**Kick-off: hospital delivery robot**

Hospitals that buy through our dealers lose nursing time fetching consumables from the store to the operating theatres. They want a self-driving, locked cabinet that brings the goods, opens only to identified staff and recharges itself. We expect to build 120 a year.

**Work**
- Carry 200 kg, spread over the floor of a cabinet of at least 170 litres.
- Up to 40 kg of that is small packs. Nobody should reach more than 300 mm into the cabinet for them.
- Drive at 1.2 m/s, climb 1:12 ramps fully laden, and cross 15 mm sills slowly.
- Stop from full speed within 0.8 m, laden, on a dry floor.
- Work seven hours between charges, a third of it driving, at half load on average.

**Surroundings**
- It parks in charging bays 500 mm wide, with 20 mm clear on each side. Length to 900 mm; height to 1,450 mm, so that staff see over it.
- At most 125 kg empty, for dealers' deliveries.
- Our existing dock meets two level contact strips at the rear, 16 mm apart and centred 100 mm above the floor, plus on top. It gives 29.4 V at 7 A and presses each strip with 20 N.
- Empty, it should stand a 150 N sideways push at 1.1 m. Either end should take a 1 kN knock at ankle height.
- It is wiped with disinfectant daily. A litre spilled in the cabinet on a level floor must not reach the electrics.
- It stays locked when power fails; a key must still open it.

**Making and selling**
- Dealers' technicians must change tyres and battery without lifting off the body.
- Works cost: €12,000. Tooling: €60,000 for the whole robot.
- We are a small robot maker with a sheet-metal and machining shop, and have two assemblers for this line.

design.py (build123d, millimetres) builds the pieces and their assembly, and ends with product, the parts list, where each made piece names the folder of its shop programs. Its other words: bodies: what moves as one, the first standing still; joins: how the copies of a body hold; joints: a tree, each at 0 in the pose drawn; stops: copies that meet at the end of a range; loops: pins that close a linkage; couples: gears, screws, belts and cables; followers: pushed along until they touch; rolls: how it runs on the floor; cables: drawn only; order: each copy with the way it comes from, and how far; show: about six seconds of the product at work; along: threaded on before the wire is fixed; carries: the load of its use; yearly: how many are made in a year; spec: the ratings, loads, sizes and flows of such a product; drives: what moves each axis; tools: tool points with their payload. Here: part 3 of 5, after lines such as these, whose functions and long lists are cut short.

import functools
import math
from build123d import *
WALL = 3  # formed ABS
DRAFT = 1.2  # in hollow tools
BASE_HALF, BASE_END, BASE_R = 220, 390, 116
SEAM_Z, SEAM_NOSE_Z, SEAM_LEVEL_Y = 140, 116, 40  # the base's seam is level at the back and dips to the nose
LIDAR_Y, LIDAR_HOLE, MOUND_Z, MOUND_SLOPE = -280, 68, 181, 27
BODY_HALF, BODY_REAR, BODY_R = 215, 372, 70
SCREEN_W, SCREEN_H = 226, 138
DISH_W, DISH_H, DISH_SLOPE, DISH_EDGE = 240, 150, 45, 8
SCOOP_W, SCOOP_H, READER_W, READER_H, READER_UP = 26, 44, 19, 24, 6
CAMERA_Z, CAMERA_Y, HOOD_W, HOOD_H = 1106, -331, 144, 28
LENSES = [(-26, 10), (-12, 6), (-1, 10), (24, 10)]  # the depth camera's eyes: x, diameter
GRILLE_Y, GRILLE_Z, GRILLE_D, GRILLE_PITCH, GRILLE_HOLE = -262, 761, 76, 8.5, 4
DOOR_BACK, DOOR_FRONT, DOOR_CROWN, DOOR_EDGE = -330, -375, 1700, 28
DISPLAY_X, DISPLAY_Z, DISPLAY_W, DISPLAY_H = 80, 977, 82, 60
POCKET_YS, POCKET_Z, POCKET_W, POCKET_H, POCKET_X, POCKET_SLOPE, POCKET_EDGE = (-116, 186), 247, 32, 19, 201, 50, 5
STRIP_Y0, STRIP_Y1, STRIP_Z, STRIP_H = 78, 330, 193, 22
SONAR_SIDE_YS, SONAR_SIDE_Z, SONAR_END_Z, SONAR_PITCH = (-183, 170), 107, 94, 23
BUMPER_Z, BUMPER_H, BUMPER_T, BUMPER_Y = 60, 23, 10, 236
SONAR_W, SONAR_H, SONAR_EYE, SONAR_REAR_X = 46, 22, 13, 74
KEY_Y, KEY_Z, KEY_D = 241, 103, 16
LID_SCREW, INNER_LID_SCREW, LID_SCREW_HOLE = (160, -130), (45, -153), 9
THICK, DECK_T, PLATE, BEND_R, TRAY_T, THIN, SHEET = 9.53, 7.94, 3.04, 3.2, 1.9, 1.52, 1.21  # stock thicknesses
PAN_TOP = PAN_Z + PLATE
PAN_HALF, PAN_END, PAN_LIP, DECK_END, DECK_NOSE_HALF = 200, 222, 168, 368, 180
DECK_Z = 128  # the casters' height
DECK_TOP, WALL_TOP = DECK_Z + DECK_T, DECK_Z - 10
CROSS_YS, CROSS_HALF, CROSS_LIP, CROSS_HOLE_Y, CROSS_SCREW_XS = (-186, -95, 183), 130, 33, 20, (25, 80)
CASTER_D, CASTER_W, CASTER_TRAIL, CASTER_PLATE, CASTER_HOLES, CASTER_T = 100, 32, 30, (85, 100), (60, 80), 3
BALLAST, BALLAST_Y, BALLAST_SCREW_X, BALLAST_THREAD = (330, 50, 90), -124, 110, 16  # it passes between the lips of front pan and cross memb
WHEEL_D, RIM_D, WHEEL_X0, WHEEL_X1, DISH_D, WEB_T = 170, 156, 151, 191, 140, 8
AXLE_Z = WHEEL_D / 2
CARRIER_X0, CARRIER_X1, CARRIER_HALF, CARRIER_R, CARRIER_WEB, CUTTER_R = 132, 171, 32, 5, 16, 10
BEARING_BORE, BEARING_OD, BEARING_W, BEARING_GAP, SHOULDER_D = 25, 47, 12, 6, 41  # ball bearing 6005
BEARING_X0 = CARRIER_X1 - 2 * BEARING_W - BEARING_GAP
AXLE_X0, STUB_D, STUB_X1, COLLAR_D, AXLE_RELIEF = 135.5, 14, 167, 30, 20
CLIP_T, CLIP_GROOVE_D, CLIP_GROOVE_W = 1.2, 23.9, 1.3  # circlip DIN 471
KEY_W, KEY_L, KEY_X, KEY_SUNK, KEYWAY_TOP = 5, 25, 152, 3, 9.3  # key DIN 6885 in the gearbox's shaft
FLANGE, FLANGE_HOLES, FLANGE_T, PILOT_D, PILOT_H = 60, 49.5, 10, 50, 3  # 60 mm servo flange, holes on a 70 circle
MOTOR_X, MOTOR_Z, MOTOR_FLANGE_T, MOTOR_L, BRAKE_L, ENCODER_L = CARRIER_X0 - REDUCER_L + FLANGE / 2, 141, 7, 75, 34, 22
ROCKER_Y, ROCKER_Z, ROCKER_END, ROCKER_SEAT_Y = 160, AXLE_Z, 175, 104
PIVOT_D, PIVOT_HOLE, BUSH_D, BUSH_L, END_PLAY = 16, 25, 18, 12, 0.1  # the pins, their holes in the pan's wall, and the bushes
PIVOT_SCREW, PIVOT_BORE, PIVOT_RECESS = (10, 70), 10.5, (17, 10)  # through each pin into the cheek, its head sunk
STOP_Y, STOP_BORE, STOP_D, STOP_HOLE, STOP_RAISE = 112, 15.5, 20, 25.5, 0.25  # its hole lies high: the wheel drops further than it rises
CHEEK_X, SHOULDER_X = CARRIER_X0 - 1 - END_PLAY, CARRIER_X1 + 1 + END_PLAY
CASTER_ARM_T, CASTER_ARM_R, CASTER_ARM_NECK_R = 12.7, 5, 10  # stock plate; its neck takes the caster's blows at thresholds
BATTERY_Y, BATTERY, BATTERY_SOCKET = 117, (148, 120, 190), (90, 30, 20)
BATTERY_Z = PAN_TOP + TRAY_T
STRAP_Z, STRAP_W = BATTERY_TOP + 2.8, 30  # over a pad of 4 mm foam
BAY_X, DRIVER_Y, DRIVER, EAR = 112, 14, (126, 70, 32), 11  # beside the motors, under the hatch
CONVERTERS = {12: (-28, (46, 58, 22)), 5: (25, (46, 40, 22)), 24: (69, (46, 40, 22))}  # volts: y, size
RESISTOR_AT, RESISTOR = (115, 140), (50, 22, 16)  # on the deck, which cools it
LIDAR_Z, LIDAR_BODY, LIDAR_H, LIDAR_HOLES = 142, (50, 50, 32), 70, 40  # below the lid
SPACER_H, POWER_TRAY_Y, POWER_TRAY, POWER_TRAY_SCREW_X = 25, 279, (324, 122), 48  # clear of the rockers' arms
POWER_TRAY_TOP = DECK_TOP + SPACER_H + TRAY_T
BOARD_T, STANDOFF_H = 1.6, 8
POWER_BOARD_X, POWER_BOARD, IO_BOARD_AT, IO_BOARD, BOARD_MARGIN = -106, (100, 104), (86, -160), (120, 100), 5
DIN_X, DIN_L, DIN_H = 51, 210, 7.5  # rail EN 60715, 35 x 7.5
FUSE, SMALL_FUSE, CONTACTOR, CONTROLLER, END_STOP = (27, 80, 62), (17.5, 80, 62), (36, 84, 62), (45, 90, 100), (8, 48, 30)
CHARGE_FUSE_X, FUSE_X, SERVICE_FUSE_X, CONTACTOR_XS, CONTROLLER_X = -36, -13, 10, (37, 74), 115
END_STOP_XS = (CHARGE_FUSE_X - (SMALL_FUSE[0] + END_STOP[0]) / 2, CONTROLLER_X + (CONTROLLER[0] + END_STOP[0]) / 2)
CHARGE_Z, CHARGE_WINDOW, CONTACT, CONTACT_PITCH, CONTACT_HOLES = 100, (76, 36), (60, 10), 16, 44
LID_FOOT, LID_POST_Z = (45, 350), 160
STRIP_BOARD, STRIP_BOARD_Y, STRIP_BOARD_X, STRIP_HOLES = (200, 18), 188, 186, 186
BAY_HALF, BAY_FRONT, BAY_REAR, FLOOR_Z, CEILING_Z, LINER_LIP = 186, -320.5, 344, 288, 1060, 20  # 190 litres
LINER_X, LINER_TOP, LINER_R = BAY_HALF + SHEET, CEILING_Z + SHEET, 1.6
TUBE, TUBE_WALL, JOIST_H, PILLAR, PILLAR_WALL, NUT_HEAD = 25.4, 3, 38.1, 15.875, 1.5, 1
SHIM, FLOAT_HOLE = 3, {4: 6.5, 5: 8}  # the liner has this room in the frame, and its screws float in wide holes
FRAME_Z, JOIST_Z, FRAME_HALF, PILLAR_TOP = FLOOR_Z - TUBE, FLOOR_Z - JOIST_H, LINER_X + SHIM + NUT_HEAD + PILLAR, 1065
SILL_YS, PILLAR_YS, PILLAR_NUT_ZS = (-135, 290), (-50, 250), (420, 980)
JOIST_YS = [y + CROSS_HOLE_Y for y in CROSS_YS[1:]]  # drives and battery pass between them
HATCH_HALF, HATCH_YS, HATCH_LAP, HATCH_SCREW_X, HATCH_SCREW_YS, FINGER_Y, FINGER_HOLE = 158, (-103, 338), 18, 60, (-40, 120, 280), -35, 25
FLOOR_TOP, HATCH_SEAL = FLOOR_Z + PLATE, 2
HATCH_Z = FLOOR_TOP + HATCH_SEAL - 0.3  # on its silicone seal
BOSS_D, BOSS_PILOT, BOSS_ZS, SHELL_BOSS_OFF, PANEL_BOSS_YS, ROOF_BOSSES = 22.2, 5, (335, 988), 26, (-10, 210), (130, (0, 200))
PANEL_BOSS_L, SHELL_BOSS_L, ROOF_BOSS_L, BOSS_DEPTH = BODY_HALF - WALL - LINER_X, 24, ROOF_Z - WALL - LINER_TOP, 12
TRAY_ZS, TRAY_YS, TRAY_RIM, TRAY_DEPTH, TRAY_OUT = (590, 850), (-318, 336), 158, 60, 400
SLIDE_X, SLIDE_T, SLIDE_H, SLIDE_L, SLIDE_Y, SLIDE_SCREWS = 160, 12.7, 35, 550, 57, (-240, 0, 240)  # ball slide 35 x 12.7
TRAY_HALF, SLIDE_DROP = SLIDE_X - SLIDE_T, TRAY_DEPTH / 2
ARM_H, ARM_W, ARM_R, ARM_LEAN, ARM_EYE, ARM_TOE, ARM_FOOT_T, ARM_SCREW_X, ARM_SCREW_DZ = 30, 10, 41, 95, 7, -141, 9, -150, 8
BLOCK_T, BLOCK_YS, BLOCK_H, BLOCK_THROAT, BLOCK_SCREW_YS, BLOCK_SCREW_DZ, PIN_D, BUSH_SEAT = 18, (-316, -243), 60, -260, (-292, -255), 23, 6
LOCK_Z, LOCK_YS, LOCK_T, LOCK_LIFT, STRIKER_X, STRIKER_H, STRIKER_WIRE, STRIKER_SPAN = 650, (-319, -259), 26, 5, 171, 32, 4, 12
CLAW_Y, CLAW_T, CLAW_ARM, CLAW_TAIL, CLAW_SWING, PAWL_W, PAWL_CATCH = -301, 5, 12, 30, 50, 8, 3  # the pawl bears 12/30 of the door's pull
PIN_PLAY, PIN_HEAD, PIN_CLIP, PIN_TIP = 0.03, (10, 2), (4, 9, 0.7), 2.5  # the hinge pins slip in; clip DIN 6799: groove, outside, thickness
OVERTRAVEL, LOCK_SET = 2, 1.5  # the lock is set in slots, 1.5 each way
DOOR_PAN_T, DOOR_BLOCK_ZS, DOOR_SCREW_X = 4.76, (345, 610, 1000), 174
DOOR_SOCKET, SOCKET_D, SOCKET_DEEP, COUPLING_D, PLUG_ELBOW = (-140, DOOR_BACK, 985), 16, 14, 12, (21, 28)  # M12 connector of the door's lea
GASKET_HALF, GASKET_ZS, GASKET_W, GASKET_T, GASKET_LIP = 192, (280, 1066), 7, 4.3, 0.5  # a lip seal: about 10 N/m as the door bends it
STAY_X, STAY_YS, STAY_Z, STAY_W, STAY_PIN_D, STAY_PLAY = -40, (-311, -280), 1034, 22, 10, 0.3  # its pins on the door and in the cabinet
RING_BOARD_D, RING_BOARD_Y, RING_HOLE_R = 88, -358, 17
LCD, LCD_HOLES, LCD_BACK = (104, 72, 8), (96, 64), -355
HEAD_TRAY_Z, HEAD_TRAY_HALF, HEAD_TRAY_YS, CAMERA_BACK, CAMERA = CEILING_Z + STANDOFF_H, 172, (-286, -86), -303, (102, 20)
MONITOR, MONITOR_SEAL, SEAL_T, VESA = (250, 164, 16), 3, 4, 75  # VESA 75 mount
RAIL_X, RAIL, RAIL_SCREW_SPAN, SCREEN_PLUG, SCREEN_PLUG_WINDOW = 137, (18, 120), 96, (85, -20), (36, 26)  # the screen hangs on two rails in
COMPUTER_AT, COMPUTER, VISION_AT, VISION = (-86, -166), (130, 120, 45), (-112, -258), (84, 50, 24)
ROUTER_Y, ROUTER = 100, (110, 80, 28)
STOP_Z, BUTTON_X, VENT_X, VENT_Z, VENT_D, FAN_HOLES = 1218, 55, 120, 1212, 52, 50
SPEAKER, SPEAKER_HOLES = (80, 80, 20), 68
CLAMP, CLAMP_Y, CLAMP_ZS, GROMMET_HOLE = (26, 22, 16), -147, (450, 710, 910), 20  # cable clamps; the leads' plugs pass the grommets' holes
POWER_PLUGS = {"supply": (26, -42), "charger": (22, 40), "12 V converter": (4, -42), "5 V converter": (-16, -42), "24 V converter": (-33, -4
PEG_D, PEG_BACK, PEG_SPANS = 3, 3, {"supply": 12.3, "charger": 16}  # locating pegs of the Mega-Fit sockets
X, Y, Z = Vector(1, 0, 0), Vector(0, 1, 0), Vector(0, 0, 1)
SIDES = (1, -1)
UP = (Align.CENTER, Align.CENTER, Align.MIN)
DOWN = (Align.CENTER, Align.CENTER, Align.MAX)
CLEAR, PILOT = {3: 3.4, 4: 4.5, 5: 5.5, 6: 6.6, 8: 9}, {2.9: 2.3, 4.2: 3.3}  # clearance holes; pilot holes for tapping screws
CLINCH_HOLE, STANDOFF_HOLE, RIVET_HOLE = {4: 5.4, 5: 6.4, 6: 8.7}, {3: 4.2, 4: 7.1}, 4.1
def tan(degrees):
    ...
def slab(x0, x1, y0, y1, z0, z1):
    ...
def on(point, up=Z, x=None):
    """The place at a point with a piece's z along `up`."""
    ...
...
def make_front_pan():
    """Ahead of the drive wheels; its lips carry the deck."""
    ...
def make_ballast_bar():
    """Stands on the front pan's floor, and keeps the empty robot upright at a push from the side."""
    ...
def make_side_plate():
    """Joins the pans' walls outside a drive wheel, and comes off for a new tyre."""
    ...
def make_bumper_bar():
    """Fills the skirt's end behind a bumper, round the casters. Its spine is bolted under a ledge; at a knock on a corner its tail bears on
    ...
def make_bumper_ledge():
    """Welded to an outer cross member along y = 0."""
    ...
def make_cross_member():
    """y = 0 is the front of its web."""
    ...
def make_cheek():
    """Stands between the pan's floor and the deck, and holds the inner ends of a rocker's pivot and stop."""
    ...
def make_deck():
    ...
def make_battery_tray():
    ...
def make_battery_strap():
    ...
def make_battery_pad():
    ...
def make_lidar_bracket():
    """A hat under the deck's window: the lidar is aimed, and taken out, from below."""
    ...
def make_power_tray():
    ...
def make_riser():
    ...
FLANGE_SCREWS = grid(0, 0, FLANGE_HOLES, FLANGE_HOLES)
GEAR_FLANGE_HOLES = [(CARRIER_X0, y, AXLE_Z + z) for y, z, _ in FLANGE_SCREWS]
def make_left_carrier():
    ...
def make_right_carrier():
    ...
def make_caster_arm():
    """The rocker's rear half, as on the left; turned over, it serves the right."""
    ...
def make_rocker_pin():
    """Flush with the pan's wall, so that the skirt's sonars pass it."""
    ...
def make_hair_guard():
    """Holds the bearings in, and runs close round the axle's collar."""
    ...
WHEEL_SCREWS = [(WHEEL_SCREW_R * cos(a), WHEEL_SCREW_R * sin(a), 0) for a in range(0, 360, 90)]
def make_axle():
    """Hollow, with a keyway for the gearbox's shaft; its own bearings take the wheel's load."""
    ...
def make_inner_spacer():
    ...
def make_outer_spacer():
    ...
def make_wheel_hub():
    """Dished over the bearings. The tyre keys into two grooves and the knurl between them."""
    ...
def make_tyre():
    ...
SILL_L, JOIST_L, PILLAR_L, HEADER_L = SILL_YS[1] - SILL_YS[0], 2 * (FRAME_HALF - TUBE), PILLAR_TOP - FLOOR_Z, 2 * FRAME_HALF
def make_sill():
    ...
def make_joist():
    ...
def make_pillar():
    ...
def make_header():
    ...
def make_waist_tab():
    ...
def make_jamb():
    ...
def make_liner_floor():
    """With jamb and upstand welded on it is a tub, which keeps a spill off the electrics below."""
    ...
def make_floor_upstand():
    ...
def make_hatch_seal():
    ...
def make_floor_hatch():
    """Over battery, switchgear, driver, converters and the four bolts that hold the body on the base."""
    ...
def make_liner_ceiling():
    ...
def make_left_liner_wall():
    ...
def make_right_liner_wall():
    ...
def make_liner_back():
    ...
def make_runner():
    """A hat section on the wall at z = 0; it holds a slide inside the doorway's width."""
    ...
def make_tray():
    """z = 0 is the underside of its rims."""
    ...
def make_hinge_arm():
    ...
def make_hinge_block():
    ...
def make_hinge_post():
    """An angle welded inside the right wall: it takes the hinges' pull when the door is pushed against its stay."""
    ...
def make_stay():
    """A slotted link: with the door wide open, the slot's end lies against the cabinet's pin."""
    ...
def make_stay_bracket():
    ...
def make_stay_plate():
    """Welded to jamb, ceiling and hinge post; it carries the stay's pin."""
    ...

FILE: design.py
def screen_rail(side):
    """Bonded inside the front shell, beside the screen's dish; its height sets the squeeze of the screen's seal."""
    with BuildPart() as rail:
        with BuildSketch(MONITOR_BACK):
            with Locations((side * RAIL_X, 0)):
                RectangleRounded(*RAIL, 3)
        extrude(amount=60)
        add(shell_body(WALL), mode=Mode.INTERSECT)
        with BuildSketch(Plane(MONITOR_BACK.origin, x_dir=SCREEN.y_dir, z_dir=X)):  # arched between its two posts
            RectangleRounded(RAIL_SCREW_SPAN - RAIL[0], 2 * MONITOR[2], 8)
        extrude(amount=BODY_HALF, both=True, mode=Mode.SUBTRACT)
        holes(BOSS_PILOT, BOSS_DEPTH, SCREEN.z_dir, RAIL_INSERTS)
    return rail.part


def make_left_screen_rail():
    return screen_rail(1)


def make_right_screen_rail():
    return screen_rail(-1)


def make_screen_bracket():
    """Lies flat on the screen's back, from rail to rail."""
    with BuildPart() as bracket:
        with BuildSketch():
            RectangleRounded(2 * RAIL_X + RAIL[0], RAIL[1], 6)
            with Locations(*pair(0, SCREEN_PLUG[1], 2 * SCREEN_PLUG[0])):
                RectangleRounded(*SCREEN_PLUG_WINDOW, 4, mode=Mode.SUBTRACT)
        extrude(amount=-PLATE)
        holes(CLEAR[4], PLATE, Z, grid(0, 0, VESA, VESA) + grid(0, 0, 2 * RAIL_X, RAIL_SCREW_SPAN))
    return bracket.part


def make_screen_seal():
    with BuildPart() as seal:
        with BuildSketch():
            RectangleRounded(DISH_W + 2, DISH_H + 2, 6)
            RectangleRounded(SCREEN_W + 2, SCREEN_H + 2, 3, mode=Mode.SUBTRACT)
        extrude(amount=SEAL_T)
    return seal.part


# ================================================================ circuit boards, bare
def board(size, spots):
    with BuildPart() as pcb:
        with BuildSketch():
            RectangleRounded(*size, 2)
        extrude(amount=BOARD_T)
        holes(3.2, 3, Z, spots)
    return pcb.part


def board_holes(size):
    return grid(0, 0, size[0] - 2 * BOARD_MARGIN, size[1] - 2 * BOARD_MARGIN)


def make_power_board():
    with BuildPart() as pcb:
        add(board(POWER_BOARD, board_holes(POWER_BOARD)))
        for name, span in PEG_SPANS.items():
            x, y = POWER_PLUGS[name]
            holes(PEG_D, 3, Z, pair(x, y - PEG_BACK, span))
    return pcb.part


def make_io_board():
    return board(IO_BOARD, board_holes(IO_BOARD))


def make_strip_board():
    return board(STRIP_BOARD, pair(0, 0, STRIP_HOLES))


def make_ring_board():
    with BuildPart() as pcb:
        Cylinder(RING_BOARD_D / 2, BOARD_T, align=UP)
        holes(3.2, 3, Z, pair(0, 0, 2 * RING_HOLE_R))
    return pcb.part


def screw(head, d, length, key=0.0):
    """A head's half section over a plain shank, with a hexagon socket."""
    with BuildPart() as piece:
        add(turned([(0, -length), (0.8 * d, -length), (d, 0.1 * d - length), *head]))
        if key:
            with BuildSketch(Plane.XY.offset(head[-1][1])):
                RegularPolygon(key / 2, 6, major_radius=False)
            extrude(amount=-0.45 * d, mode=Mode.SUBTRACT)
    return piece.part


def cap_screw(d, length):
    head, key = {3: (5.5, 2.5), 4: (7, 3), 5: (8.5, 4), 6: (10, 5), 8: (13, 6), 10: (16, 8)}[d]
    return screw([(d, 0), (head, 0), (head, 0.9 * d), (0.9 * head, d), (0, d)], d, length, key)


def button_screw(d, length):
    head, key = {3: (5.7, 2), 4: (7.6, 2.5), 5: (9.5, 3), 6: (10.5, 4), 8: (14, 5)}[d]
    return screw([(d, 0), (head, 0), (head, 0.08 * d), (0.86 * head, 0.3 * d), (0.55 * head, 0.55 * d), (0, 0.55 * d)], d, length, key)


def flange_screw(d, length):
    """ISO 7380-2: its flange covers a floating hole."""
    (flange, thick), head = {4: (9.4, 0.8), 5: (11.8, 1)}[d], 1.9 * d
    return screw([(d, 0), (flange, 0), (flange, thick), (0.9 * head, thick), (0.55 * head, 0.55 * d), (0, 0.55 * d)], d, length, {4: 2.5, 5: 3}[d])


def sunk_screw(d, length):
    return screw([(d, -0.62 * d), (2.24 * d, 0), (0, 0)], d, length, {3: 2, 4: 2.5}[d])


def tapping_screw(d, length):
    with BuildPart() as piece:
        add(turned([(0, -length), (0.2 * d, -length), (d, 0.8 * d - length), (d, 0), (1.9 * d, 0), (1.9 * d, 0.48 * d), (1.24 * d, 0.83 * d), (0, 0.83 * d)]))
        with Locations((0, 0, 0.83 * d), Location((0, 0, 0.83 * d), (0, 0, 90))):  # cross recess
            Box(d, 0.2 * d, d, mode=Mode.SUBTRACT)
    return piece.part


def nut(d, flats, height):
    with BuildPart() as piece:
        with BuildSketch():
            RegularPolygon(flats / 2, 6, major_radius=False)
            Circle(d / 2, mode=Mode.SUBTRACT)
        extrude(amount=height)
    return piece.part


def clinch_nut(d):
    body, height = {4: (7.9, 2), 5: (8.7, 2), 6: (11, 4)}[d]
    return turned([(d, -0.9), (CLINCH_HOLE[d], -0.9), (CLINCH_HOLE[d], 0), (body, 0), (body, height), (d, height)])


def standoff(d, length):
    return sleeve(d, STANDOFF_HOLE[d], length)


def make_insert():
    return turned([(4, -8), (BOSS_PILOT, -8), (BOSS_PILOT, 0), (4, 0)])


def make_rivet_nut():
    return turned([(5.6, NUT_HEAD), (10, NUT_HEAD), (10, 0), (6.9, 0), (6.9, -11.9), (5, -11.9), (5, -6.4), (5.6, -6.4)])


def make_hatch_nut():
    return turned([(4.7, 0), (7, 0), (5.9, -0.55), (5.9, -15), (0, -15), (0, -14), (4, -14), (4, -5), (4.7, -5)])


def make_hatch_plug():
    return turned([(0, -1.5), (FINGER_HOLE + 3, -1.5), (FINGER_HOLE + 3, 0), (FINGER_HOLE, 0), (FINGER_HOLE, PLATE), (FINGER_HOLE + 6, PLATE), (FINGER_HOLE + 4, PLATE + 1), (0, PLATE + 1)])


def make_liner_shim():
    with BuildPart() as shim:
        with BuildSketch():
            RectangleRounded(PILLAR, 24, 2)
            with Locations((0, -10)):
                SlotCenterToCenter(20, CLEAR[5], rotation=90, mode=Mode.SUBTRACT)
        extrude(amount=SHIM)
    return shim.part


def blind_rivet(grip):
    return turned([(2.4, 1.7), (5.5, 1.4), (8.4, 0.6), (8.4, 0), (4, 0), (4, -grip), (5.8, -grip - 0.6), (5.8, -grip - 2.6), (2.4, -grip - 3.6)])


def flanged_bush(bore, outside, flange, length):
    return turned([(bore, 1), (flange, 1), (flange, 0), (outside, 0), (outside, 1.6 - length), (outside - 0.5, 1 - length), (bore, 1 - length)])


def grommet(hole, groove, wall):
    bore, lip = hole - 2 * wall, hole + 4
    return turned([(bore, -1.5), (lip, -1.5), (lip, 0), (hole, 0), (hole, groove), (lip, groove), (lip, groove + 1.5), (bore, groove + 1.5)])


def make_cable_clamp():
    with BuildPart() as clamp:
        with BuildSketch(Plane.XZ):
            with Locations((0, CLAMP[1] / 2)):
                RectangleRounded(*CLAMP[:2], 2)
                RectangleRounded(CLAMP[0] - 2, CLAMP[1] - 2, 1, mode=Mode.SUBTRACT)
        extrude(amount=CLAMP[2] / 2, both=True)
    return clamp.part


def make_circlip():
    r = CLIP_GROOVE_D / 2
    with BuildPart() as clip:
        with BuildSketch():
            Circle(r + 2.6)
            with Locations((0, -r - 2)):
                RectangleRounded(13, 4.4, 1.5)
            Circle(r, mode=Mode.SUBTRACT)
            with Locations((0, -r - 2)):
                Rectangle(4, 8, mode=Mode.SUBTRACT)
        extrude(amount=CLIP_T)
    return clip.part


PIN_GROOVE_Z = -BLOCK_H - 0.3  # from under the head


def make_hinge_pin():
    d, (head, high), (groove, _, thick) = PIN_D - PIN_PLAY, PIN_HEAD, PIN_CLIP
    low = PIN_GROOVE_Z - thick - 0.05
    return turned([(0, low - PIN_TIP), (d - 1.6, low - PIN_TIP), (d, low - PIN_TIP + 0.8), (d, low), (groove, low), (groove, PIN_GROOVE_Z), (d, PIN_GROOVE_Z),
                   (d, 0), (head, 0), (head, high - 0.5), (head - 1, high), (0, high)])


def make_hinge_clip():
    """It opens toward +y."""
    groove, outside, thick = PIN_CLIP
    with BuildPart() as clip:
        with BuildSketch():
            Circle(outside / 2)
            Circle(groove / 2, mode=Mode.SUBTRACT)
            Rectangle(0.84 * groove, outside, align=(Align.CENTER, Align.MIN), mode=Mode.SUBTRACT)
        extrude(amount=thick)
    return clip.part


def make_stub_key():
    with BuildPart() as key:
        with BuildSketch(Plane((STUB_D / 2 - KEY_SUNK, 0, KEY_X), x_dir=Z, z_dir=X)):
            SlotOverall(KEY_L, KEY_W)
        extrude(amount=KEY_W)
    return key.part


def tapped(d, length, way, points, pitch=None):
    """Threads of a bought unit, from the points on."""
    pitch = pitch or {3: 0.5, 4: 0.7, 5: 0.8, 6: 1, 8: 1.25}[d]
    return [{"male": False, "d": d, "pitch": pitch, "from": list(p), "to": list(Vector(p) + way * length)} for p in points]


def casing(size, radius=3):
    with BuildPart() as case:
        with BuildSketch():
            RectangleRounded(size[0], size[1], radius)
        extrude(amount=size[2])
    return case.part


# ---------------------------------------------------------------- casters, the crowned 150 kg kind: they hang from z = 0 and trail toward +y
CASTER_AXLE = (0, CASTER_TRAIL, CASTER_D / 2 - DECK_Z)


def make_caster_plate():
    with BuildPart() as plate:
        with BuildSketch():
            RectangleRounded(*CASTER_PLATE, 6)
        extrude(amount=-CASTER_T)
        holes(8.4, 5, Z, grid(0, 0, *CASTER_HOLES))
        add(turned([(0, -CASTER_T), (46, -CASTER_T), (56, -7.5), (10, -7.5), (10, -15.2), (15, -15.2), (10, -17.6), (0, -17.6)]))  # upper race and king pin
    return plate.part


def make_caster_fork():
    crown, legs = -12, CASTER_W + 4
    with BuildPart() as fork:
        extrude(bent([(s * (legs + CASTER_T) / 2, z) for s, z in ((1, -95), (1, crown - 1.5), (-1, crown - 1.5), (-1, -95))], CASTER_T, 3.5, Plane.XZ), amount=60, both=True)
        with BuildSketch(Plane.YZ):
            with Locations(CASTER_AXLE[1:]):
                Circle(10.5)
            with Locations((0, crown - 4.5)):
                Rectangle(56, 9)
            make_hull()
        extrude(amount=40, both=True, mode=Mode.INTERSECT)
        add(turned([(0, crown), (60, crown), (56, -7.55), (0, -7.55)]))  # lower race
        holes(10.1, 20, Z, [(0, 0, 0)])
        with Locations(on(CASTER_AXLE, X)):
            Cylinder(4, legs + 2 * CASTER_T + 6)
    return fork.part


def make_caster_wheel():
    half = [(8.1, CASTER_W / 2 + 1.8), (22, CASTER_W / 2 + 1.8), (22, 9), (70, 9), (76, CASTER_W / 2), (CASTER_D - 8, CASTER_W / 2)]
    side = [(d / 2, z) for d, z in half]
    with BuildPart() as wheel:
        with BuildSketch(Plane.XZ):
            with BuildLine():
                Polyline(*side[::-1], *[(r, -z) for r, z in side])
                ThreePointArc((side[-1][0], -side[-1][1]), (CASTER_D / 2, 0), side[-1])
            make_face()
        revolve(axis=Axis.Z)
    return wheel.part


# ---------------------------------------------------------------- gearmotor of the left wheel
MOTOR_HOLES = grid(MOTOR_X, 0, FLANGE_HOLES, FLANGE_HOLES, MOTOR_Z)
MOTOR_AXIS = Pos(MOTOR_X, 0, MOTOR_Z)


def reducer_output(play=0.0):
    """The bevel gear's shaft, the planet carriers, the bearing journal and the keyed output shaft."""
    face = CARRIER_X0 + PILOT_H
    steps = [(0, 27 - play), (12, 27 - play), (12, 72 - play), (43, 72 - play), (43, 104 + play), (20, 104 + play), (20, face), (STUB_D - 0.02, face), (STUB_D - 0.02, STUB_X1 - 0.8), (STUB_D - 1.6, STUB_X1), (0, STUB_X1)]
    return turned([(d + play * bool(d), x) for d, x in steps]).moved(on_axle(0))


def reducer_input(play=0.0):
    """Clamping hub and bevel pinion."""
    foot = AXLE_Z + 6.2 - MOTOR_Z
    steps = [(0, foot - 4 * play), (30, foot - 4 * play), (30, foot + 8 + play), (24, foot + 8 + play), (24, -4 + 40 * play), (0, -4 + 40 * play)]
    return turned([(d + play * bool(d), z) for d, z in steps]).moved(MOTOR_AXIS)


def make_reducer_housing():
    with BuildPart() as housing:
        add(casing((FLANGE, FLANGE, FLANGE), 8).moved(on_axle(MOTOR_X - FLANGE / 2)))  # bevel stage
        stages = [(0, MOTOR_X), (FLANGE - 1, MOTOR_X), (FLANGE - 1, CARRIER_X0), (PILOT_D - 0.04, CARRIER_X0), (PILOT_D - 0.04, CARRIER_X0 + PILOT_H), (0, CARRIER_X0 + PILOT_H)]
        add(turned(stages).moved(on_axle(0)))  # planetary stages and output bearings
        add(casing((FLANGE, FLANGE, FLANGE_T)).moved(on_axle(CARRIER_X0 - FLANGE_T)))
        add(turned([(0, -30), (44, -30), (44, 0), (0, 0)]).moved(MOTOR_AXIS))
        add(casing((FLANGE, FLANGE, FLANGE_T)).moved(MOTOR_AXIS * Pos(Z=-FLANGE_T)))
        holes(PILOT_D, PILOT_H, Z, [MOTOR_AXIS.position])
        add([reducer_output(0.1), reducer_input(0.1)], mode=Mode.SUBTRACT)
        holes(5, FLANGE_T, X, GEAR_FLANGE_HOLES)
        holes(5, FLANGE_T, Z, MOTOR_HOLES)
    return housing.part


def make_reducer_output():
    with BuildPart() as output:
        add(reducer_output())
        add(make_stub_key().moved(on_axle(0)), mode=Mode.SUBTRACT)
    return output.part


def make_reducer_input():
    with BuildPart() as pinion:
        add(reducer_input())
        holes(STUB_D, 31, Z, [MOTOR_AXIS.position])
        add(slab(0, KEYWAY_TOP, -KEY_W / 2, KEY_W / 2, -31, 0).moved(MOTOR_AXIS), mode=Mode.SUBTRACT)
    return pinion.part


def motor_section(size, z):
    """Square, with its corners hollowed for the flange screws."""
    with BuildSketch(Plane.XY.offset(z)) as section:
        Rectangle(size, size)
        with GridLocations(FLANGE, FLANGE, 2, 2):
            RectangleRounded(21, 21, 5, mode=Mode.SUBTRACT)
    return section.sketch


def rotor(play=0.0):
    """Shaft, magnets, brake disc and encoder disc."""
    brake, top = MOTOR_L + 6, MOTOR_L + BRAKE_L + 8
    steps = [(0, -30), (STUB_D - 0.02, -30), (STUB_D - 0.02, 14 - play), (33, 14 - play), (33, MOTOR_L - 14 + play), (8, MOTOR_L - 14 + play), (8, brake - play), (40, brake - play), (40, brake + 5 + play),
             (8, brake + 5 + play), (8, top - play), (30, top - play), (30, top + 1.5 + play), (0, top + 1.5 + play)]
    return turned([(d + play * bool(d), z) for d, z in steps])


def make_motor_rotor():
    with BuildPart() as piece:
        add(rotor())
        add(slab(0, 9, -2.5, 2.5, -27, -7))  # its key
    return piece.part


def make_motor_stator():
    with BuildPart() as stator:
        add(casing((FLANGE, FLANGE, MOTOR_FLANGE_T)))
        extrude(motor_section(FLANGE, 0), amount=MOTOR_L)
        Cylinder(24.98, PILOT_H - 0.2, align=DOWN)
        add(slab(-10, 10, -FLANGE / 2 - 12, -FLANGE / 2, MOTOR_L - 24, MOTOR_L - 4))  # power socket
        add(rotor(0.1), mode=Mode.SUBTRACT)
        holes(CLEAR[5], MOTOR_FLANGE_T, Z, FLANGE_SCREWS)
    return stator.part


def make_motor_brake():
    with BuildPart() as brake:
        extrude(motor_section(FLANGE - 2, MOTOR_L), amount=BRAKE_L)
        add(slab(-9, 9, FLANGE / 2 - 2, FLANGE / 2 + 9, MOTOR_L + 8, MOTOR_L + 22))  # hand release: its yoke, and its lever under the hatch
        with Locations((0, FLANGE / 2 + 5, MOTOR_L + 22)):
            Cylinder(3, BRAKE_L, align=UP)
        add(rotor(0.1), mode=Mode.SUBTRACT)
    return brake.part


def make_motor_encoder():
    z = MOTOR_L + BRAKE_L
    with BuildPart() as encoder:
        extrude(motor_section(FLANGE - 4, z), amount=ENCODER_L)
        add(slab(-8, 8, -FLANGE / 2 - 10, 3 - FLANGE / 2, z + 3, z + 17))  # signal socket
        add(rotor(0.1), mode=Mode.SUBTRACT)
    return encoder.part


# ---------------------------------------------------------------- ball slide: z runs from its back toward the tray, y along the robot
def slide_member(half_section, y0, y1):
    with BuildPart() as member:
        with BuildSketch(Plane.XZ.offset(-y1)):
            with BuildLine():
                Polyline(*half_section, *[(-x, z) for x, z in half_section[::-1]], close=True)
            make_face()
        extrude(amount=y1 - y0)
    return member.part


SLIDE_END, SLIDE_TAB = SLIDE_L / 2, 4
SLIDE_THREADS = [(0, y, 0) for y in SLIDE_SCREWS]


def make_slide_channel():
    h, catch = SLIDE_H / 2, SLIDE_END - 2 - SLIDE_TAB - TRAY_OUT
    with BuildPart() as channel:
        add(slide_member([(h, 0), (h, 10.5), (13, 10.5), (13, 9), (h - 1.5, 9), (h - 1.5, 3)], -SLIDE_END, SLIDE_END))
        add(slab(-h, h, SLIDE_END - 2, SLIDE_END, 0, 10.5))  # in-stop, with the hold-in detent
        add(slab(-6, 6, catch - SLIDE_TAB, catch, 0, 7.5))  # out-stop
        holes(4, 3, Z, SLIDE_THREADS)
    return channel.part


def make_slide_bar():
    h = SLIDE_H / 2 - 1.55
    with BuildPart() as bar:
        add(slide_member([(11, SLIDE_T), (11, 8.95), (h, 8.95), (h, 5), (9, 5), (9, SLIDE_T - 3)], -SLIDE_END, SLIDE_END - 2))
        add(slab(-9, 9, SLIDE_END - 2 - SLIDE_TAB, SLIDE_END - 2, 5, SLIDE_T))
        holes(4, 3, Z, level(SLIDE_THREADS, SLIDE_T))
    return bar.part


# ---------------------------------------------------------------- electric units
def make_battery():
    with BuildPart() as pack:
        add(casing(BATTERY, 4))
        add(casing(BATTERY_SOCKET).moved(Pos(0, (BATTERY[1] - BATTERY_SOCKET[1]) / 2 - 4, BATTERY[2])))  # keyed sockets: load, charge and data
    return pack.part


def eared(size, spots):
    """A finned case with a mounting ear at each end."""
    with BuildPart() as unit:
        add(casing(size, 2))
        add(casing((size[0] + 2 * EAR, size[1], 3)))
        holes(CLEAR[4], 4, Z, spots)
        with Locations((0, 0, size[2])):
            with GridLocations(8, 0, int(size[0] / 8) - 1, 1):
                Box(3, size[1], 6, mode=Mode.SUBTRACT)
    return unit.part


def make_motor_driver():
    return eared(DRIVER, grid(0, 0, DRIVER[0] + EAR, DRIVER[1] - 20))


def make_braking_resistor():
    return eared(RESISTOR, pair(0, 0, RESISTOR[0] + EAR))


def converter_case(volts):
    size = CONVERTERS[volts][1]
    return eared(size, pair(0, 0, size[0] + EAR))


def make_din_rail():
    with BuildPart() as rail:
        extrude(bent([(s * y, z) for s, y, z in ((1, 17.5, 7), (1, 13, 7), (1, 13, 0.5), (-1, 13, 0.5), (-1, 13, 7), (-1, 17.5, 7))], 1, 0.8, Plane.YZ), amount=DIN_L / 2, both=True)
        holes(CLEAR[4], 3, Z, pair(0, 0, DIN_L - 16))
    return rail.part


def din_module(size):
    """A case that clips on the rail, with a terminal ledge at each end."""
    width, length, height = size
    side = [(17.5, DIN_H), (17.5, DIN_H - 1), (16.9, DIN_H - 1), (18.2, DIN_H - 4), (length / 2, DIN_H - 4), (length / 2, 0.65 * height), (22.5, 0.65 * height), (22.5, height)]
    with BuildPart() as module:
        with BuildSketch(Plane.YZ):
            with BuildLine():
                Polyline(*side, *[(-y, z) for y, z in side[::-1]], close=True)
            make_face()
        extrude(amount=width / 2, both=True)
    return module.part


def make_lidar():
    with BuildPart() as lidar:
        add(casing(LIDAR_BODY, 5))
        add(turned([(0, LIDAR_BODY[2]), (50, LIDAR_BODY[2]), (45, LIDAR_H - 2), (41, LIDAR_H), (0, LIDAR_H)]))
        holes(3, 7, Z, pair(0, 0, LIDAR_HOLES))
    return lidar.part


def make_sonar():
    with BuildPart() as sonar:
        add(casing((SONAR_W + 2, SONAR_H + 2, 9)).moved(Pos(Z=-WALL - 11)))
        with Locations(*pair(0, 0, SONAR_PITCH, -WALL - 2)):
            Cylinder(SONAR_EYE / 2, 2.8, align=UP)
    return sonar.part


def make_bumper():
    grow = BUMPER_T - (SEAM_Z - BUMPER_Z) * tan(DRAFT)
    with BuildPart() as bumper:
        with BuildSketch(Plane.XY.offset(BUMPER_Z)):
            RectangleRounded(2 * (BASE_HALF + grow), 2 * (BASE_END + grow), BASE_R + grow)
        extrude(amount=BUMPER_H / 2, both=True)
        split(bisect_by=Plane.XZ.offset(BUMPER_Y), keep=Keep.TOP)
        fillet(bumper.edges(), 4)
        add(skirt_body(), mode=Mode.SUBTRACT)
    return bumper.part


def panel_unit(face, d, deep):
    """A switch that goes through a panel from the front; `face` is its half section there."""
    return turned([(0, -deep), (d - 2, -deep), (d - 2, -13), (d, -13), (d, 0), *face])


def keyed_unit(face, d, deep):
    with BuildPart() as unit:
        add(panel_unit(face, d, deep))
        with Locations((0, 0, face[-1][1])):
            Box(1.6, 7, 5, align=DOWN, mode=Mode.SUBTRACT)
    return unit.part


def make_key_switch():
    return keyed_unit([(KEY_D + 2, 0), (KEY_D + 1, 1.2), (0, 1.2)], KEY_D, 24)


def make_main_switch():
    with BuildPart() as switch:
        add(panel_unit([(34, 0), (34, 4), (24, 4), (24, 8), (0, 8)], 22, 44))
        Box(8, 30, 18, align=UP)
    return switch.part


def make_brake_switch():
    return keyed_unit([(30, 0), (30, 6), (22, 6), (22, 9), (0, 9)], 22, 44)


def make_release_cylinder():
    return keyed_unit([(28, 0), (26, 3), (0, 3)], 22, 40)


def make_door_socket():
    return panel_unit([(20, 0), (20, 2), (COUPLING_D, 2), (COUPLING_D, 11), (0, 11)], SOCKET_D, SOCKET_DEEP)


def make_door_plug():
    """On its socket; the lead leaves along x."""
    elbow, outlet = PLUG_ELBOW
    with BuildPart() as plug:
        add(turned([(COUPLING_D, 2), (15, 2), (15, elbow + 7), (0, elbow + 7), (0, 11.5), (COUPLING_D, 11.5)]))
        with Locations(on((0, 0, elbow), X)):
            Cylinder(6, outlet, align=UP)
    return plug.part


def make_power_button():
    return panel_unit([(25, 0), (24, 2), (17, 2), (17, 1.5), (0, 1.5)], 22, 32)


def make_stop_body():
    return panel_unit([(29.5, 0), (29.5, 11), (18.1, 11), (18.1, 2), (0, 2)], 22, 20)


def make_stop_head():
    return turned([(0, 7), (18, 7), (18, 20), (34, 20), (40, 25), (40, 33), (30, 38), (0, 39)])


def make_stop_contacts():
    with BuildPart() as contacts:
        add(casing((30, 38, 33), 2).moved(Pos(Z=-47)))
        holes(20, 6, Z, [(0, 0, -14)])
    return contacts.part


def make_fan():
    with BuildPart() as fan:
        add(casing((60, 60, 15), 4))
        holes(57, 16, Z, [(0, 0, 0)])
        holes(PILOT[4.2], 16, Z, grid(0, 0, FAN_HOLES, FAN_HOLES))
        Cylinder(14.5, 14, align=UP)
        with PolarLocations(21, 3):
            Box(17, 3, 2.4, align=UP)
        with Locations((0, 0, 8.5)):
            with PolarLocations(20, 7):
                Box(15, 12, 1, rotation=(35, 0, 0))
    return fan.part


def make_speaker():
    with BuildPart() as speaker:
        add(casing(SPEAKER, 8))
        add(turned([(0, SPEAKER[2] - 5), (18, SPEAKER[2] - 8), (66, SPEAKER[2]), (0, SPEAKER[2])]), mode=Mode.SUBTRACT)
        holes(PILOT[4.2], 14, Z, grid(0, 0, SPEAKER_HOLES, SPEAKER_HOLES))
    return speaker.part


def make_monitor():
    with BuildPart() as monitor:
        add(casing(MONITOR, 6))
        holes(4, 8, Z, grid(0, 0, VESA, VESA))
    return monitor.part


def make_camera():
    with BuildPart() as camera:
        extrude(window_across(CAMERA[0] / 2, CAMERA_Z - CAMERA[1] / 2, CAMERA_Z + CAMERA[1] / 2, 7, CAMERA_BACK), amount=CAMERA_BACK - CAMERA_Y - 4.5)
        for x, d in LENSES:
            with Locations(on((x, CAMERA_Y + 4.5, CAMERA_Z), -Y)):  # they stand 1 behind the hood
                Cylinder(d / 2 - 0.5, 1, align=UP)
        holes(3, 8, Y, across(CAMERA_SCREWS, CAMERA_BACK))
    return camera.part


def make_finger_reader():
    with BuildPart() as reader:
        add(casing((SCOOP_W, 40, 15)).moved(Pos(0, READER_UP, -WALL - 16)))  # a bead of adhesive lies between it and the shell
        add(casing((READER_W - 0.2, READER_H - 0.2, WALL + 0.7), 3.5).moved(Pos(0, READER_UP, -WALL - 1)))
    return reader.part


def make_computer():
    with BuildPart() as computer:
        add(casing(COMPUTER, 5))
        with Locations((0, 0, COMPUTER[2])):
            with GridLocations(8, 0, 14, 1):
                Box(4, COMPUTER[1], 20, mode=Mode.SUBTRACT)
        holes(4, 8, Z, grid(0, 0, VESA, VESA))
    return computer.part


def make_vision_module():
    with BuildPart() as module:
        add(casing(VISION))
        holes(4, 8, Z, pair(0, 0, VISION[0] - 20))
    return module.part


def make_router():
    with BuildPart() as router:
        add(casing(ROUTER))
        with Locations(*pair(0, ROUTER[1] / 2 - 10, ROUTER[0] - 24, ROUTER[2])):  # antennas
            Cone(5, 3.5, 55, align=UP)
        holes(4, 8, Z, pair(0, 0, ROUTER[0] - 20))
    return router.part


def make_door_display():
    with BuildPart() as display:
        extrude(window_across(LCD[0] / 2, DISPLAY_Z - LCD[1] / 2, DISPLAY_Z + LCD[1] / 2, 3, LCD_BACK, DISPLAY_X), amount=3)
        extrude(display_window(-2), amount=LCD[2])
        extrude(display_window(0.6), amount=LCD[2] + 4)
        holes(CLEAR[3], 4, Y, LCD_SCREWS)
    return display.part


# ---------------------------------------------------------------- door seal and lock
def make_door_gasket():
    """Keeps dust out at the door. The bay is not airtight: the hinge slots open into the covers."""
    def ring(inset, y):
        return window_across(GASKET_HALF - inset, GASKET_ZS[0] + inset, GASKET_ZS[1] - inset, 44 - inset, y)

    with BuildPart() as gasket:
        extrude(ring(0, DOOR_BACK), amount=1, dir=Y)
        loft([ring(GASKET_W - 2 * GASKET_LIP, DOOR_BACK + 1), ring(1, DOOR_BACK + GASKET_T)])
        loft([ring(GASKET_W, DOOR_BACK + 1), ring(1 + 2 * GASKET_LIP, DOOR_BACK + GASKET_T)], mode=Mode.SUBTRACT)
        extrude(ring(GASKET_W, DOOR_BACK), amount=1, dir=Y, mode=Mode.SUBTRACT)
    return gasket.part


def make_striker():
    with BuildPart() as striker:
        extrude(window_across(STRIKER_SPAN / 2 + 4, LOCK_Z - STRIKER_H / 2, LOCK_Z + STRIKER_H / 2, 3, DOOR_BACK, STRIKER_X), amount=2, dir=Y)
        with BuildLine() as loop:
            FilletPolyline(*[(STRIKER_X + j * STRIKER_SPAN / 2, y, LOCK_Z) for j, y in ((1, DOOR_BACK + 1), (1, CLAW_Y), (-1, CLAW_Y), (-1, DOOR_BACK + 1))], radius=3)
        with BuildSketch(Plane(loop.line @ 0, z_dir=Y)):
            Circle(STRIKER_WIRE / 2)
        sweep()
        holes(CLEAR[4], 3, Y, STRIKER_SCREWS)
    return striker.part

def make_lock_claw():
    """A rotary claw: the striker turns it shut, and once the pawl lifts, its spring turns it open and pushes the door ajar."""
    jaw = STRIKER_WIRE / 2
    with BuildPart() as claw:
        with BuildSketch(Plane(CLAW_PIN, x_dir=Y, z_dir=X)):
            Circle(7)
            Polygon((-7, 0), (-7, -CLAW_ARM - 4), (-jaw - 0.3, -CLAW_ARM - 4), (-jaw - 0.3, 3 - CLAW_ARM), (jaw, 3 - CLAW_ARM), (jaw, -CLAW_ARM - 8), (7, -CLAW_ARM - 8), (7, 0), align=None)
            Polygon((3, 0), (3, CLAW_TAIL), (0, CLAW_TAIL), (-3, CLAW_TAIL - 4), (-3, 0), align=None)
            Circle(2.55, mode=Mode.SUBTRACT)
        extrude(amount=CLAW_T / 2, both=True)
    return claw.part


def pawl(play=0.0, lift=0.0):
    front, foot = CLAW_Y + 3.1, CLAW_PIN[2] + CLAW_TAIL - PAWL_CATCH
    return slab(STRIKER_X - 5 - play, STRIKER_X + 5 + play, front - play, front + PAWL_W + play, foot, foot + 22 + lift)


def make_lock_case():
    with BuildPart() as case:
        add(slab(BAY_HALF - LOCK_T, BAY_HALF, *LOCK_YS, LOCK_Z - 30, LOCK_Z + 70))
        add(slab(BAY_HALF - LOCK_T, STRIKER_X + STRIKER_SPAN / 2 + 4, LOCK_YS[0], CLAW_Y + STRIKER_WIRE / 2 + OVERTRAVEL, LOCK_Z - 4, LOCK_Z + 4), mode=Mode.SUBTRACT)  # mouth
        add(slab(STRIKER_X - CLAW_T / 2 - 0.1, STRIKER_X + CLAW_T / 2 + 0.1, LOCK_YS[0], CLAW_Y + CLAW_TAIL - 3, LOCK_Z - 11, CLAW_PIN[2] + CLAW_TAIL + 1), mode=Mode.SUBTRACT)
        add(pawl(0.05, LOCK_LIFT), mode=Mode.SUBTRACT)
        with Locations(on(CLAW_PIN, X)):
            Cylinder(2.5, 2 * CLAW_T)
        with BuildSketch(Plane.YZ.offset(BAY_HALF)):
            with Locations(*[p[1:] for p in LOCK_SCREWS]):
                SlotCenterToCenter(2 * LOCK_SET, CLEAR[4])
        extrude(amount=-LOCK_T, mode=Mode.SUBTRACT)
    return case.part


def make_lock_pawl():
    with BuildPart() as bolt:
        add(pawl())
        chamfer(bolt.edges().filter_by(Axis.X).group_by(Axis.Z)[0].sort_by(Axis.Y)[-1], PAWL_CATCH + 1)  # the claw's tail rides under it here
    return bolt.part


# ================================================================ assembly
HERE = [Location()]
BEHIND_PANEL, BEHIND_PLATE = on((0, 0, -WALL), -Z), on((0, 0, -2 * WALL), -Z)
BEARINGS = on_sides([on_axle(x) for x in (BEARING_X0, CARRIER_X1 - BEARING_W)])
MOTORS = [Pos(s * MOTOR_X, 0, MOTOR_Z) for s in SIDES]  # both with their sockets to the front
SLIDE_PLACES = [on(p, -X * s, Z * s) for p, s in zip(SLIDES, SIDES * 2)]
POWER_BOARD_Z, IO_BOARD_Z = POWER_TRAY_TOP - TRAY_T + STANDOFF_H, HEAD_TRAY_Z + STANDOFF_H


def copies(piece, places):
    return [place * piece for place in places]


if __name__ == "__main__":
    assembly = Compound(children=[
        # chassis
        Location() * make_pan(),  # Chassis pan-1
        Location() * make_front_pan(),  # Front pan-1
        Pos(0, BALLAST_Y, PAN_TOP) * make_ballast_bar(),  # Ballast bar-1
        *copies(button_screw(8, 16), each(BALLAST_SCREWS, -Z)),  # Ballast screw
        *copies(make_side_plate(), [Pos(X=s * (PAN_HALF + PLATE / 2)) for s in SIDES]),  # Side plate
        *copies(clinch_nut(6), inward(sideways(SIDE_SCREWS, PAN_HALF - PLATE))),  # Side plate nut
        *copies(button_screw(6, 12), outward(SIDE_SCREWS)),  # Side plate screw
        *copies(make_bumper_ledge(), LEDGES),  # Bumper ledge
        *copies(make_cross_member(), [Pos(Y=y) for y in CROSS_YS]),  # Cross member
        *copies(make_cheek(), [Pos(X=CHEEK_X - THICK), Pos(X=-CHEEK_X)]),  # Cheek
        Pos(0, BATTERY_Y, PAN_TOP) * make_battery_tray(),  # Battery tray-1
        Location() * make_deck(),  # Deck-1
        *copies(clinch_nut(6), each(level(LIP_SCREWS + CROSS_SCREWS, DECK_Z - PLATE), -Z)),  # Deck nut
        *copies(button_screw(6, 16), each(LIP_SCREWS + CROSS_SCREWS)),  # Deck screw
        *copies(make_riser(), each(RISERS)),  # Riser
        *copies(cap_screw(8, 25), each(level(RISERS[:2], DECK_Z - PLATE), -Z)),  # Front riser bolt
        *copies(cap_screw(8, 25), each(level(RISERS[2:], DECK_Z - PLATE), -Z)),  # Rear riser bolt
        *copies(make_caster_plate(), [Pos(p) for p in CASTERS]),  # Caster plate
        *copies(make_caster_fork(), [Pos(p) for p in CASTERS]),  # Caster fork
        *copies(make_caster_wheel(), [Pos(p) * on(CASTER_AXLE, X) for p in CASTERS]),  # Caster wheel
        *copies(button_screw(8, 25), each(CASTER_BOLTS)),  # Caster bolt
        *copies(nut(8, 13, 6.8), each(level(CASTER_BOLTS, DECK_Z - CASTER_T), -Z)),  # Caster nut
        # rockers with their drive modules, left and right
        Location() * make_left_carrier(),  # Left carrier-1
        Location() * make_right_carrier(),  # Right carrier-1
        *copies(flanged_bush(PIVOT_D, BUSH_D, 24, BUSH_L), [on((s * x, ROCKER_Y, ROCKER_Z), X * s * j) for s in SIDES for x, j in ((CARRIER_X1, 1), (CARRIER_X0, -1))]),  # Pivot bush
        *copies(make_rocker_pin(), outward(ROCKER_PINS)),  # Rocker pin
        *copies(cap_screw(*PIVOT_SCREW), outward(sideways(ROCKER_PINS, PAN_HALF - PIVOT_RECESS[1]))),  # Rocker screw
        *copies(sleeve(STOP_BORE, STOP_D, 41), outward(sideways(ROCKER_PINS[1::2], CHEEK_X + END_PLAY))),  # Bump stop
        *copies(make_caster_arm(), [Pos(Z=DECK_Z + CASTER_ARM_T / 2) * Rot(Y=turn) for turn in (0, 180)]),  # Caster arm
        *copies(cap_screw(8, 25), each(CASTER_ARM_BOLTS)),  # Caster arm screw
        *copies(sleeve(32.6, BEARING_OD, BEARING_W), BEARINGS),  # Bearing outer ring
        *copies(sleeve(BEARING_BORE, 32, BEARING_W), BEARINGS),  # Bearing inner ring
        *copies(make_outer_spacer(), on_sides([on_axle(x) for x in (BEARING_X0 + BEARING_W, BEARING_X0 - BEARING_GAP)])),  # Outer spacer
        *copies(make_inner_spacer(), on_sides([on_axle(BEARING_X0 + BEARING_W)])),  # Inner spacer
        *copies(make_axle(), on_sides([on_axle(AXLE_X0)])),  # Axle
        *copies(make_circlip(), on_sides([on_axle(BEARING_X0 - CLIP_T)])),  # Circlip
        *copies(make_stub_key(), on_sides([on_axle(0)])),  # Stub key
        *copies(make_hair_guard(), on_sides([on_axle(CARRIER_X1)])),  # Hair guard
        *copies(cap_screw(5, 50), on_sides(each(sideways(GEAR_FLANGE_HOLES, CARRIER_X1 + PLATE), X))),  # Reducer screw
        *copies(make_wheel_hub(), on_sides([on_axle(WHEEL_X0)])),  # Wheel hub
        *copies(make_tyre(), on_sides([on_axle(WHEEL_X0)])),  # Tyre
        *copies(button_screw(6, 16), on_sides([on_axle(WHEEL_X1) * Pos(p) for p in WHEEL_SCREWS])),  # Wheel screw
        *copies(make_reducer_housing(), on_sides(HERE)),  # Reducer housing
        *copies(make_reducer_output(), on_sides(HERE)),  # Reducer output
        *copies(make_reducer_input(), on_sides(HERE)),  # Reducer input
        *copies(make_motor_stator(), MOTORS),  # Motor stator
        *copies(make_motor_rotor(), on_sides([MOTOR_AXIS])),  # Motor rotor
        *copies(make_motor_brake(), MOTORS),  # Motor brake
        *copies(make_motor_encoder(), MOTORS),  # Motor encoder
        *copies(cap_screw(5, 16), on_sides(each(level(MOTOR_HOLES, MOTOR_Z + MOTOR_FLANGE_T)))),  # Motor screw
        # equipment in the base
        Pos(0, BATTERY_Y, BATTERY_Z) * make_battery(),  # Battery-1
        Location() * make_battery_strap(),  # Battery strap-1
        Pos(0, BATTERY_Y, STRAP_Z - SEAL_T) * make_battery_pad(),  # Battery pad-1
        *copies(button_screw(5, 8), each(STRAP_SCREWS)),  # Strap screw
        Pos(BAY_X, DRIVER_Y, DECK_TOP) * Rot(Z=90) * make_motor_driver(),  # Motor driver-1
        Pos(-BAY_X, CONVERTERS[12][0], DECK_TOP) * converter_case(12),  # Converter 12 V-1
        Pos(-BAY_X, CONVERTERS[5][0], DECK_TOP) * converter_case(5),  # Converter 5 V-1
        Pos(-BAY_X, CONVERTERS[24][0], DECK_TOP) * converter_case(24),  # Converter 24 V-1
        Pos(*RESISTOR_AT, DECK_TOP) * Rot(Z=90) * make_braking_resistor(),  # Braking resistor-1
        *copies(button_screw(4, 10), each(BAY_SCREWS + RESISTOR_SCREWS)),  # Bay screw
        Location() * make_lidar_bracket(),  # Lidar bracket-1
        Pos(0, LIDAR_Y, LIDAR_Z) * make_lidar(),  # Lidar-1
        *copies(button_screw(3, 8), each(LIDAR_SCREWS, -Z)),  # Lidar screw
        *copies(button_screw(4, 10), each(LIDAR_FEET, -Z)),  # Lidar foot screw
        Location() * make_power_tray(),  # Power tray-1
        *copies(sleeve(4.3, 8, SPACER_H), each(level(POWER_TRAY_SCREWS, DECK_TOP))),  # Tray spacer
        *copies(button_screw(4, 35), each(POWER_TRAY_SCREWS)),  # Power tray screw
        *copies(standoff(3, STANDOFF_H), each(POWER_STANDOFFS)),  # Power board standoff
        Pos(POWER_BOARD_X, POWER_TRAY_Y, POWER_BOARD_Z) * make_power_board(),  # Power board-1
        *copies(button_screw(3, 6), each(level(POWER_STANDOFFS, POWER_BOARD_Z + BOARD_T))),  # Power board screw
        *copies(clinch_nut(4), each(level(DIN_SCREWS, POWER_TRAY_TOP - TRAY_T), -Z)),  # Rail nut
        Pos(DIN_X, POWER_TRAY_Y, POWER_TRAY_TOP) * make_din_rail(),  # DIN rail-1
        *copies(button_screw(4, 6), each(DIN_SCREWS)),  # Rail screw
        Pos(FUSE_X, POWER_TRAY_Y, POWER_TRAY_TOP) * din_module(FUSE),  # Main fuse-1
        Pos(SERVICE_FUSE_X, POWER_TRAY_Y, POWER_TRAY_TOP) * din_module(SMALL_FUSE),  # Service fuse-1
        Pos(CHARGE_FUSE_X, POWER_TRAY_Y, POWER_TRAY_TOP) * din_module(SMALL_FUSE),  # Charge fuse-1
        *copies(din_module(CONTACTOR), [Pos(x, POWER_TRAY_Y, POWER_TRAY_TOP) for x in CONTACTOR_XS]),  # Contactor
        Pos(CONTROLLER_X, POWER_TRAY_Y, POWER_TRAY_TOP) * din_module(CONTROLLER),  # Safety controller-1
        *copies(din_module(END_STOP), [Pos(x, POWER_TRAY_Y, POWER_TRAY_TOP) for x in END_STOP_XS]),  # Rail end stop
        # covers of the base
        Location() * make_skirt(),  # Skirt-1
        *copies(clinch_nut(4), each(level(SKIRT_SCREWS, PAN_TOP))),  # Skirt nut
        *copies(button_screw(4, 8), each(SKIRT_SCREWS, -Z)),  # Skirt screw
        *copies(make_bumper(), on_sides(HERE)),  # Bumper
        *copies(make_bumper_bar(), on_sides(HERE)),  # Bumper bar
        *copies(button_screw(8, 16), each(BAR_BOLTS, -Z)),  # Bumper bar bolt
        *copies(make_sonar_bezel(), [p.location for p in SONARS]),  # Sonar bezel
        *copies(make_sonar(), [p.location for p in SONARS]),  # Sonar
        KEY_SWITCH.location * make_key_switch(),  # Key switch-1
        KEY_SWITCH.location * BEHIND_PANEL * nut(KEY_D, 19, 3),  # Key switch nut-1
        CHARGER.location * make_contact_block(),  # Contact block-1
        *copies(make_charge_contact(), [CHARGER.location * Pos(0, j * CONTACT_PITCH / 2, 1 + PLATE) for j in SIDES]),  # Charge contact
        *copies(sunk_screw(3, 16), [CHARGER.location * Pos(p) for p in CONTACT_SCREWS]),  # Contact screw
        *copies(nut(3, 5.5, 2.4), [CHARGER.location * p for p in each(level(CONTACT_SCREWS, -WALL - 2.5), -Z)]),  # Contact nut
        Location() * make_lid(),  # Base lid-1
        *copies(make_lid_post(), [Location(), Pos(0, 2 * LID_SCREW[1], 0) * Rot(Z=180)]),  # Lid post
        Location() * make_left_lid_post(),  # Left lid post-1
        Location() * make_right_lid_post(),  # Right lid post-1
        *copies(make_lid_foot(), [Pos(s * LID_FOOT[0], 0, 0) for s in SIDES]),  # Lid foot
        *copies(cap_screw(4, 30), each(LID_SCREWS)),  # Lid screw
        *copies(cap_screw(4, 10), each(LID_FOOT_SCREWS)),  # Lid foot screw
        Location() * make_waist(),  # Waist-1
        *copies(button_screw(4, 8), outward(WAIST_SCREWS)),  # Waist screw
        Location() * make_left_lens(),  # Left light lens-1
        Location() * make_right_lens(),  # Right light lens-1
        *copies(make_strip_board(), [on((s * (STRIP_BOARD_X - BOARD_T), STRIP_BOARD_Y, STRIP_Z), X * s, Y) for s in SIDES]),  # Strip board
        *copies(tapping_screw(2.9, 9.5), inward(STRIP_SCREWS)),  # Strip screw
        MAIN_SWITCH.location * make_main_switch(),  # Main switch-1
        MAIN_SWITCH.location * BEHIND_PANEL * nut(22, 27, 4),  # Main switch nut-1
        BRAKE_SWITCH.location * make_brake_switch(),  # Brake release switch-1
        BRAKE_SWITCH.location * BEHIND_PANEL * nut(22, 27, 4),  # Brake release switch nut-1
        # frame
        *copies(make_sill(), [on((s * (FRAME_HALF - TUBE / 2), sum(SILL_YS) / 2, FLOOR_Z - TUBE / 2), Z, Y) for s in SIDES]),  # Sill
        *copies(make_joist(), [Pos(0, y, FLOOR_Z - JOIST_H / 2) for y in JOIST_YS]),  # Joist
        *copies(make_pillar(), [on((s * (FRAME_HALF - PILLAR / 2), y, FLOOR_Z + PILLAR_L / 2), -X * s, Z) for s in SIDES for y in PILLAR_YS]),  # Pillar
        *copies(make_header(), [Pos(0, y, PILLAR_TOP + PILLAR / 2) for y in PILLAR_YS]),  # Header
        *copies(make_waist_tab(), [on(p, X * math.copysign(1, p[0]), Y * math.copysign(1, p[0])) for p in sideways(WAIST_SCREWS, POCKET_X - WALL)]),  # Waist tab
        *copies(clinch_nut(4), inward(sideways(WAIST_SCREWS, POCKET_X - WALL - PLATE))),  # Waist nut
        *copies(make_rivet_nut(), inward(sideways(PILLAR_NUTS, LINER_X + SHIM + NUT_HEAD))),  # Rivet nut
        *copies(cap_screw(8, 20), each(level(RISERS, JOIST_Z + TUBE_WALL))),  # Frame bolt
        # cabinet
        Location() * make_jamb(),  # Jamb-1
        Location() * make_liner_floor(),  # Liner floor-1
        Location() * make_floor_upstand(),  # Floor upstand-1
        Location() * make_hatch_seal(),  # Hatch seal-1
        Location() * make_floor_hatch(),  # Floor hatch-1
        Pos(0, FINGER_Y, HATCH_Z) * make_hatch_plug(),  # Hatch plug-1
        *copies(make_hatch_nut(), each(level(HATCH_SCREWS, FLOOR_TOP))),  # Hatch nut
        *copies(sunk_screw(4, 16), each(HATCH_SCREWS)),  # Hatch screw
        Location() * make_liner_ceiling(),  # Liner ceiling-1
        Location() * make_left_liner_wall(),  # Left liner wall-1
        Location() * make_right_liner_wall(),  # Right liner wall-1
        Location() * make_liner_back(),  # Liner back-1
        *copies(make_liner_shim(), [on(p, X * math.copysign(1, p[0]), Y * math.copysign(1, p[0])) for p in sideways(PILLAR_NUTS, LINER_X)]),  # Liner shim
        *copies(flange_screw(5, 18), inward(PILLAR_NUTS)),  # Liner screw
        *copies(blind_rivet(2 * SHEET), each(BACK_RIVETS, Y)),  # Back rivet
        *copies(make_runner(), [on(p, -X * s, Y) for p, s in zip(sideways(SLIDES, BAY_HALF), SIDES * 2)]),  # Runner
        *copies(make_slide_channel(), SLIDE_PLACES),  # Slide channel
        *copies(make_slide_bar(), SLIDE_PLACES),  # Slide bar
        *copies(button_screw(4, 6), outward(sideways(SLIDE_BOLTS, SLIDE_X + THIN))),  # Slide screw
        *copies(button_screw(4, 6), inward(sideways(SLIDE_BOLTS, TRAY_HALF - THIN))),  # Tray screw
        *copies(blind_rivet(THIN + SHEET), inward(RUNNER_RIVETS)),  # Runner rivet
        *copies(make_tray(), [Pos(0, sum(TRAY_YS) / 2, z) for z in TRAY_ZS]),  # Tray
        *copies(grommet(GROMMET_HOLE, 1.5, 6), outward(GROMMETS)),  # Grommet
        *copies(make_cable_clamp(), CLAMPS),  # Cable clamp
        *copies(make_speaker(), [on((s * LINER_X, GRILLE_Y, GRILLE_Z), X * s, Y) for s in SIDES]),  # Speaker
        *copies(tapping_screw(4.2, 13), inward(SPEAKER_SCREWS)),  # Speaker screw
        # door
        Location() * make_hinge_post(),  # Hinge post-1
        *copies(make_hinge_block(), [Pos(p) for p in HINGES]),  # Hinge block
        *copies(make_hinge_arm(), [Pos(p) for p in HINGES]),  # Hinge arm
        *copies(flanged_bush(PIN_D + 0.04, BUSH_SEAT, 12, 8), [on((x, y, z + k * ARM_H / 2), Z * k) for x, y, z in HINGES for k in SIDES]),  # Hinge bush
        *copies(make_hinge_pin(), [Pos(x, y, z + BLOCK_H / 2) for x, y, z in HINGES]),  # Hinge pin
        *copies(make_hinge_clip(), [Pos(x, y, z + BLOCK_H / 2 + PIN_GROOVE_Z - PIN_CLIP[2]) for x, y, z in HINGES]),  # Hinge clip
        *copies(button_screw(5, 16), inward(sideways(BLOCK_SCREWS, BAY_HALF - PLATE))),  # Hinge screw
        *copies(button_screw(5, 20), each(ARM_SCREWS, Y)),  # Arm screw
        *copies(clinch_nut(5), each(across(ARM_SCREWS, DOOR_BACK - DOOR_PAN_T), -Y)),  # Arm nut
        Pos(STAY_X, STAY_YS[0], STAY_Z + 0.05) * make_stay(),  # Stay-1
        Location() * make_stay_bracket(),  # Stay bracket-1
        Location() * make_stay_plate(),  # Stay plate-1
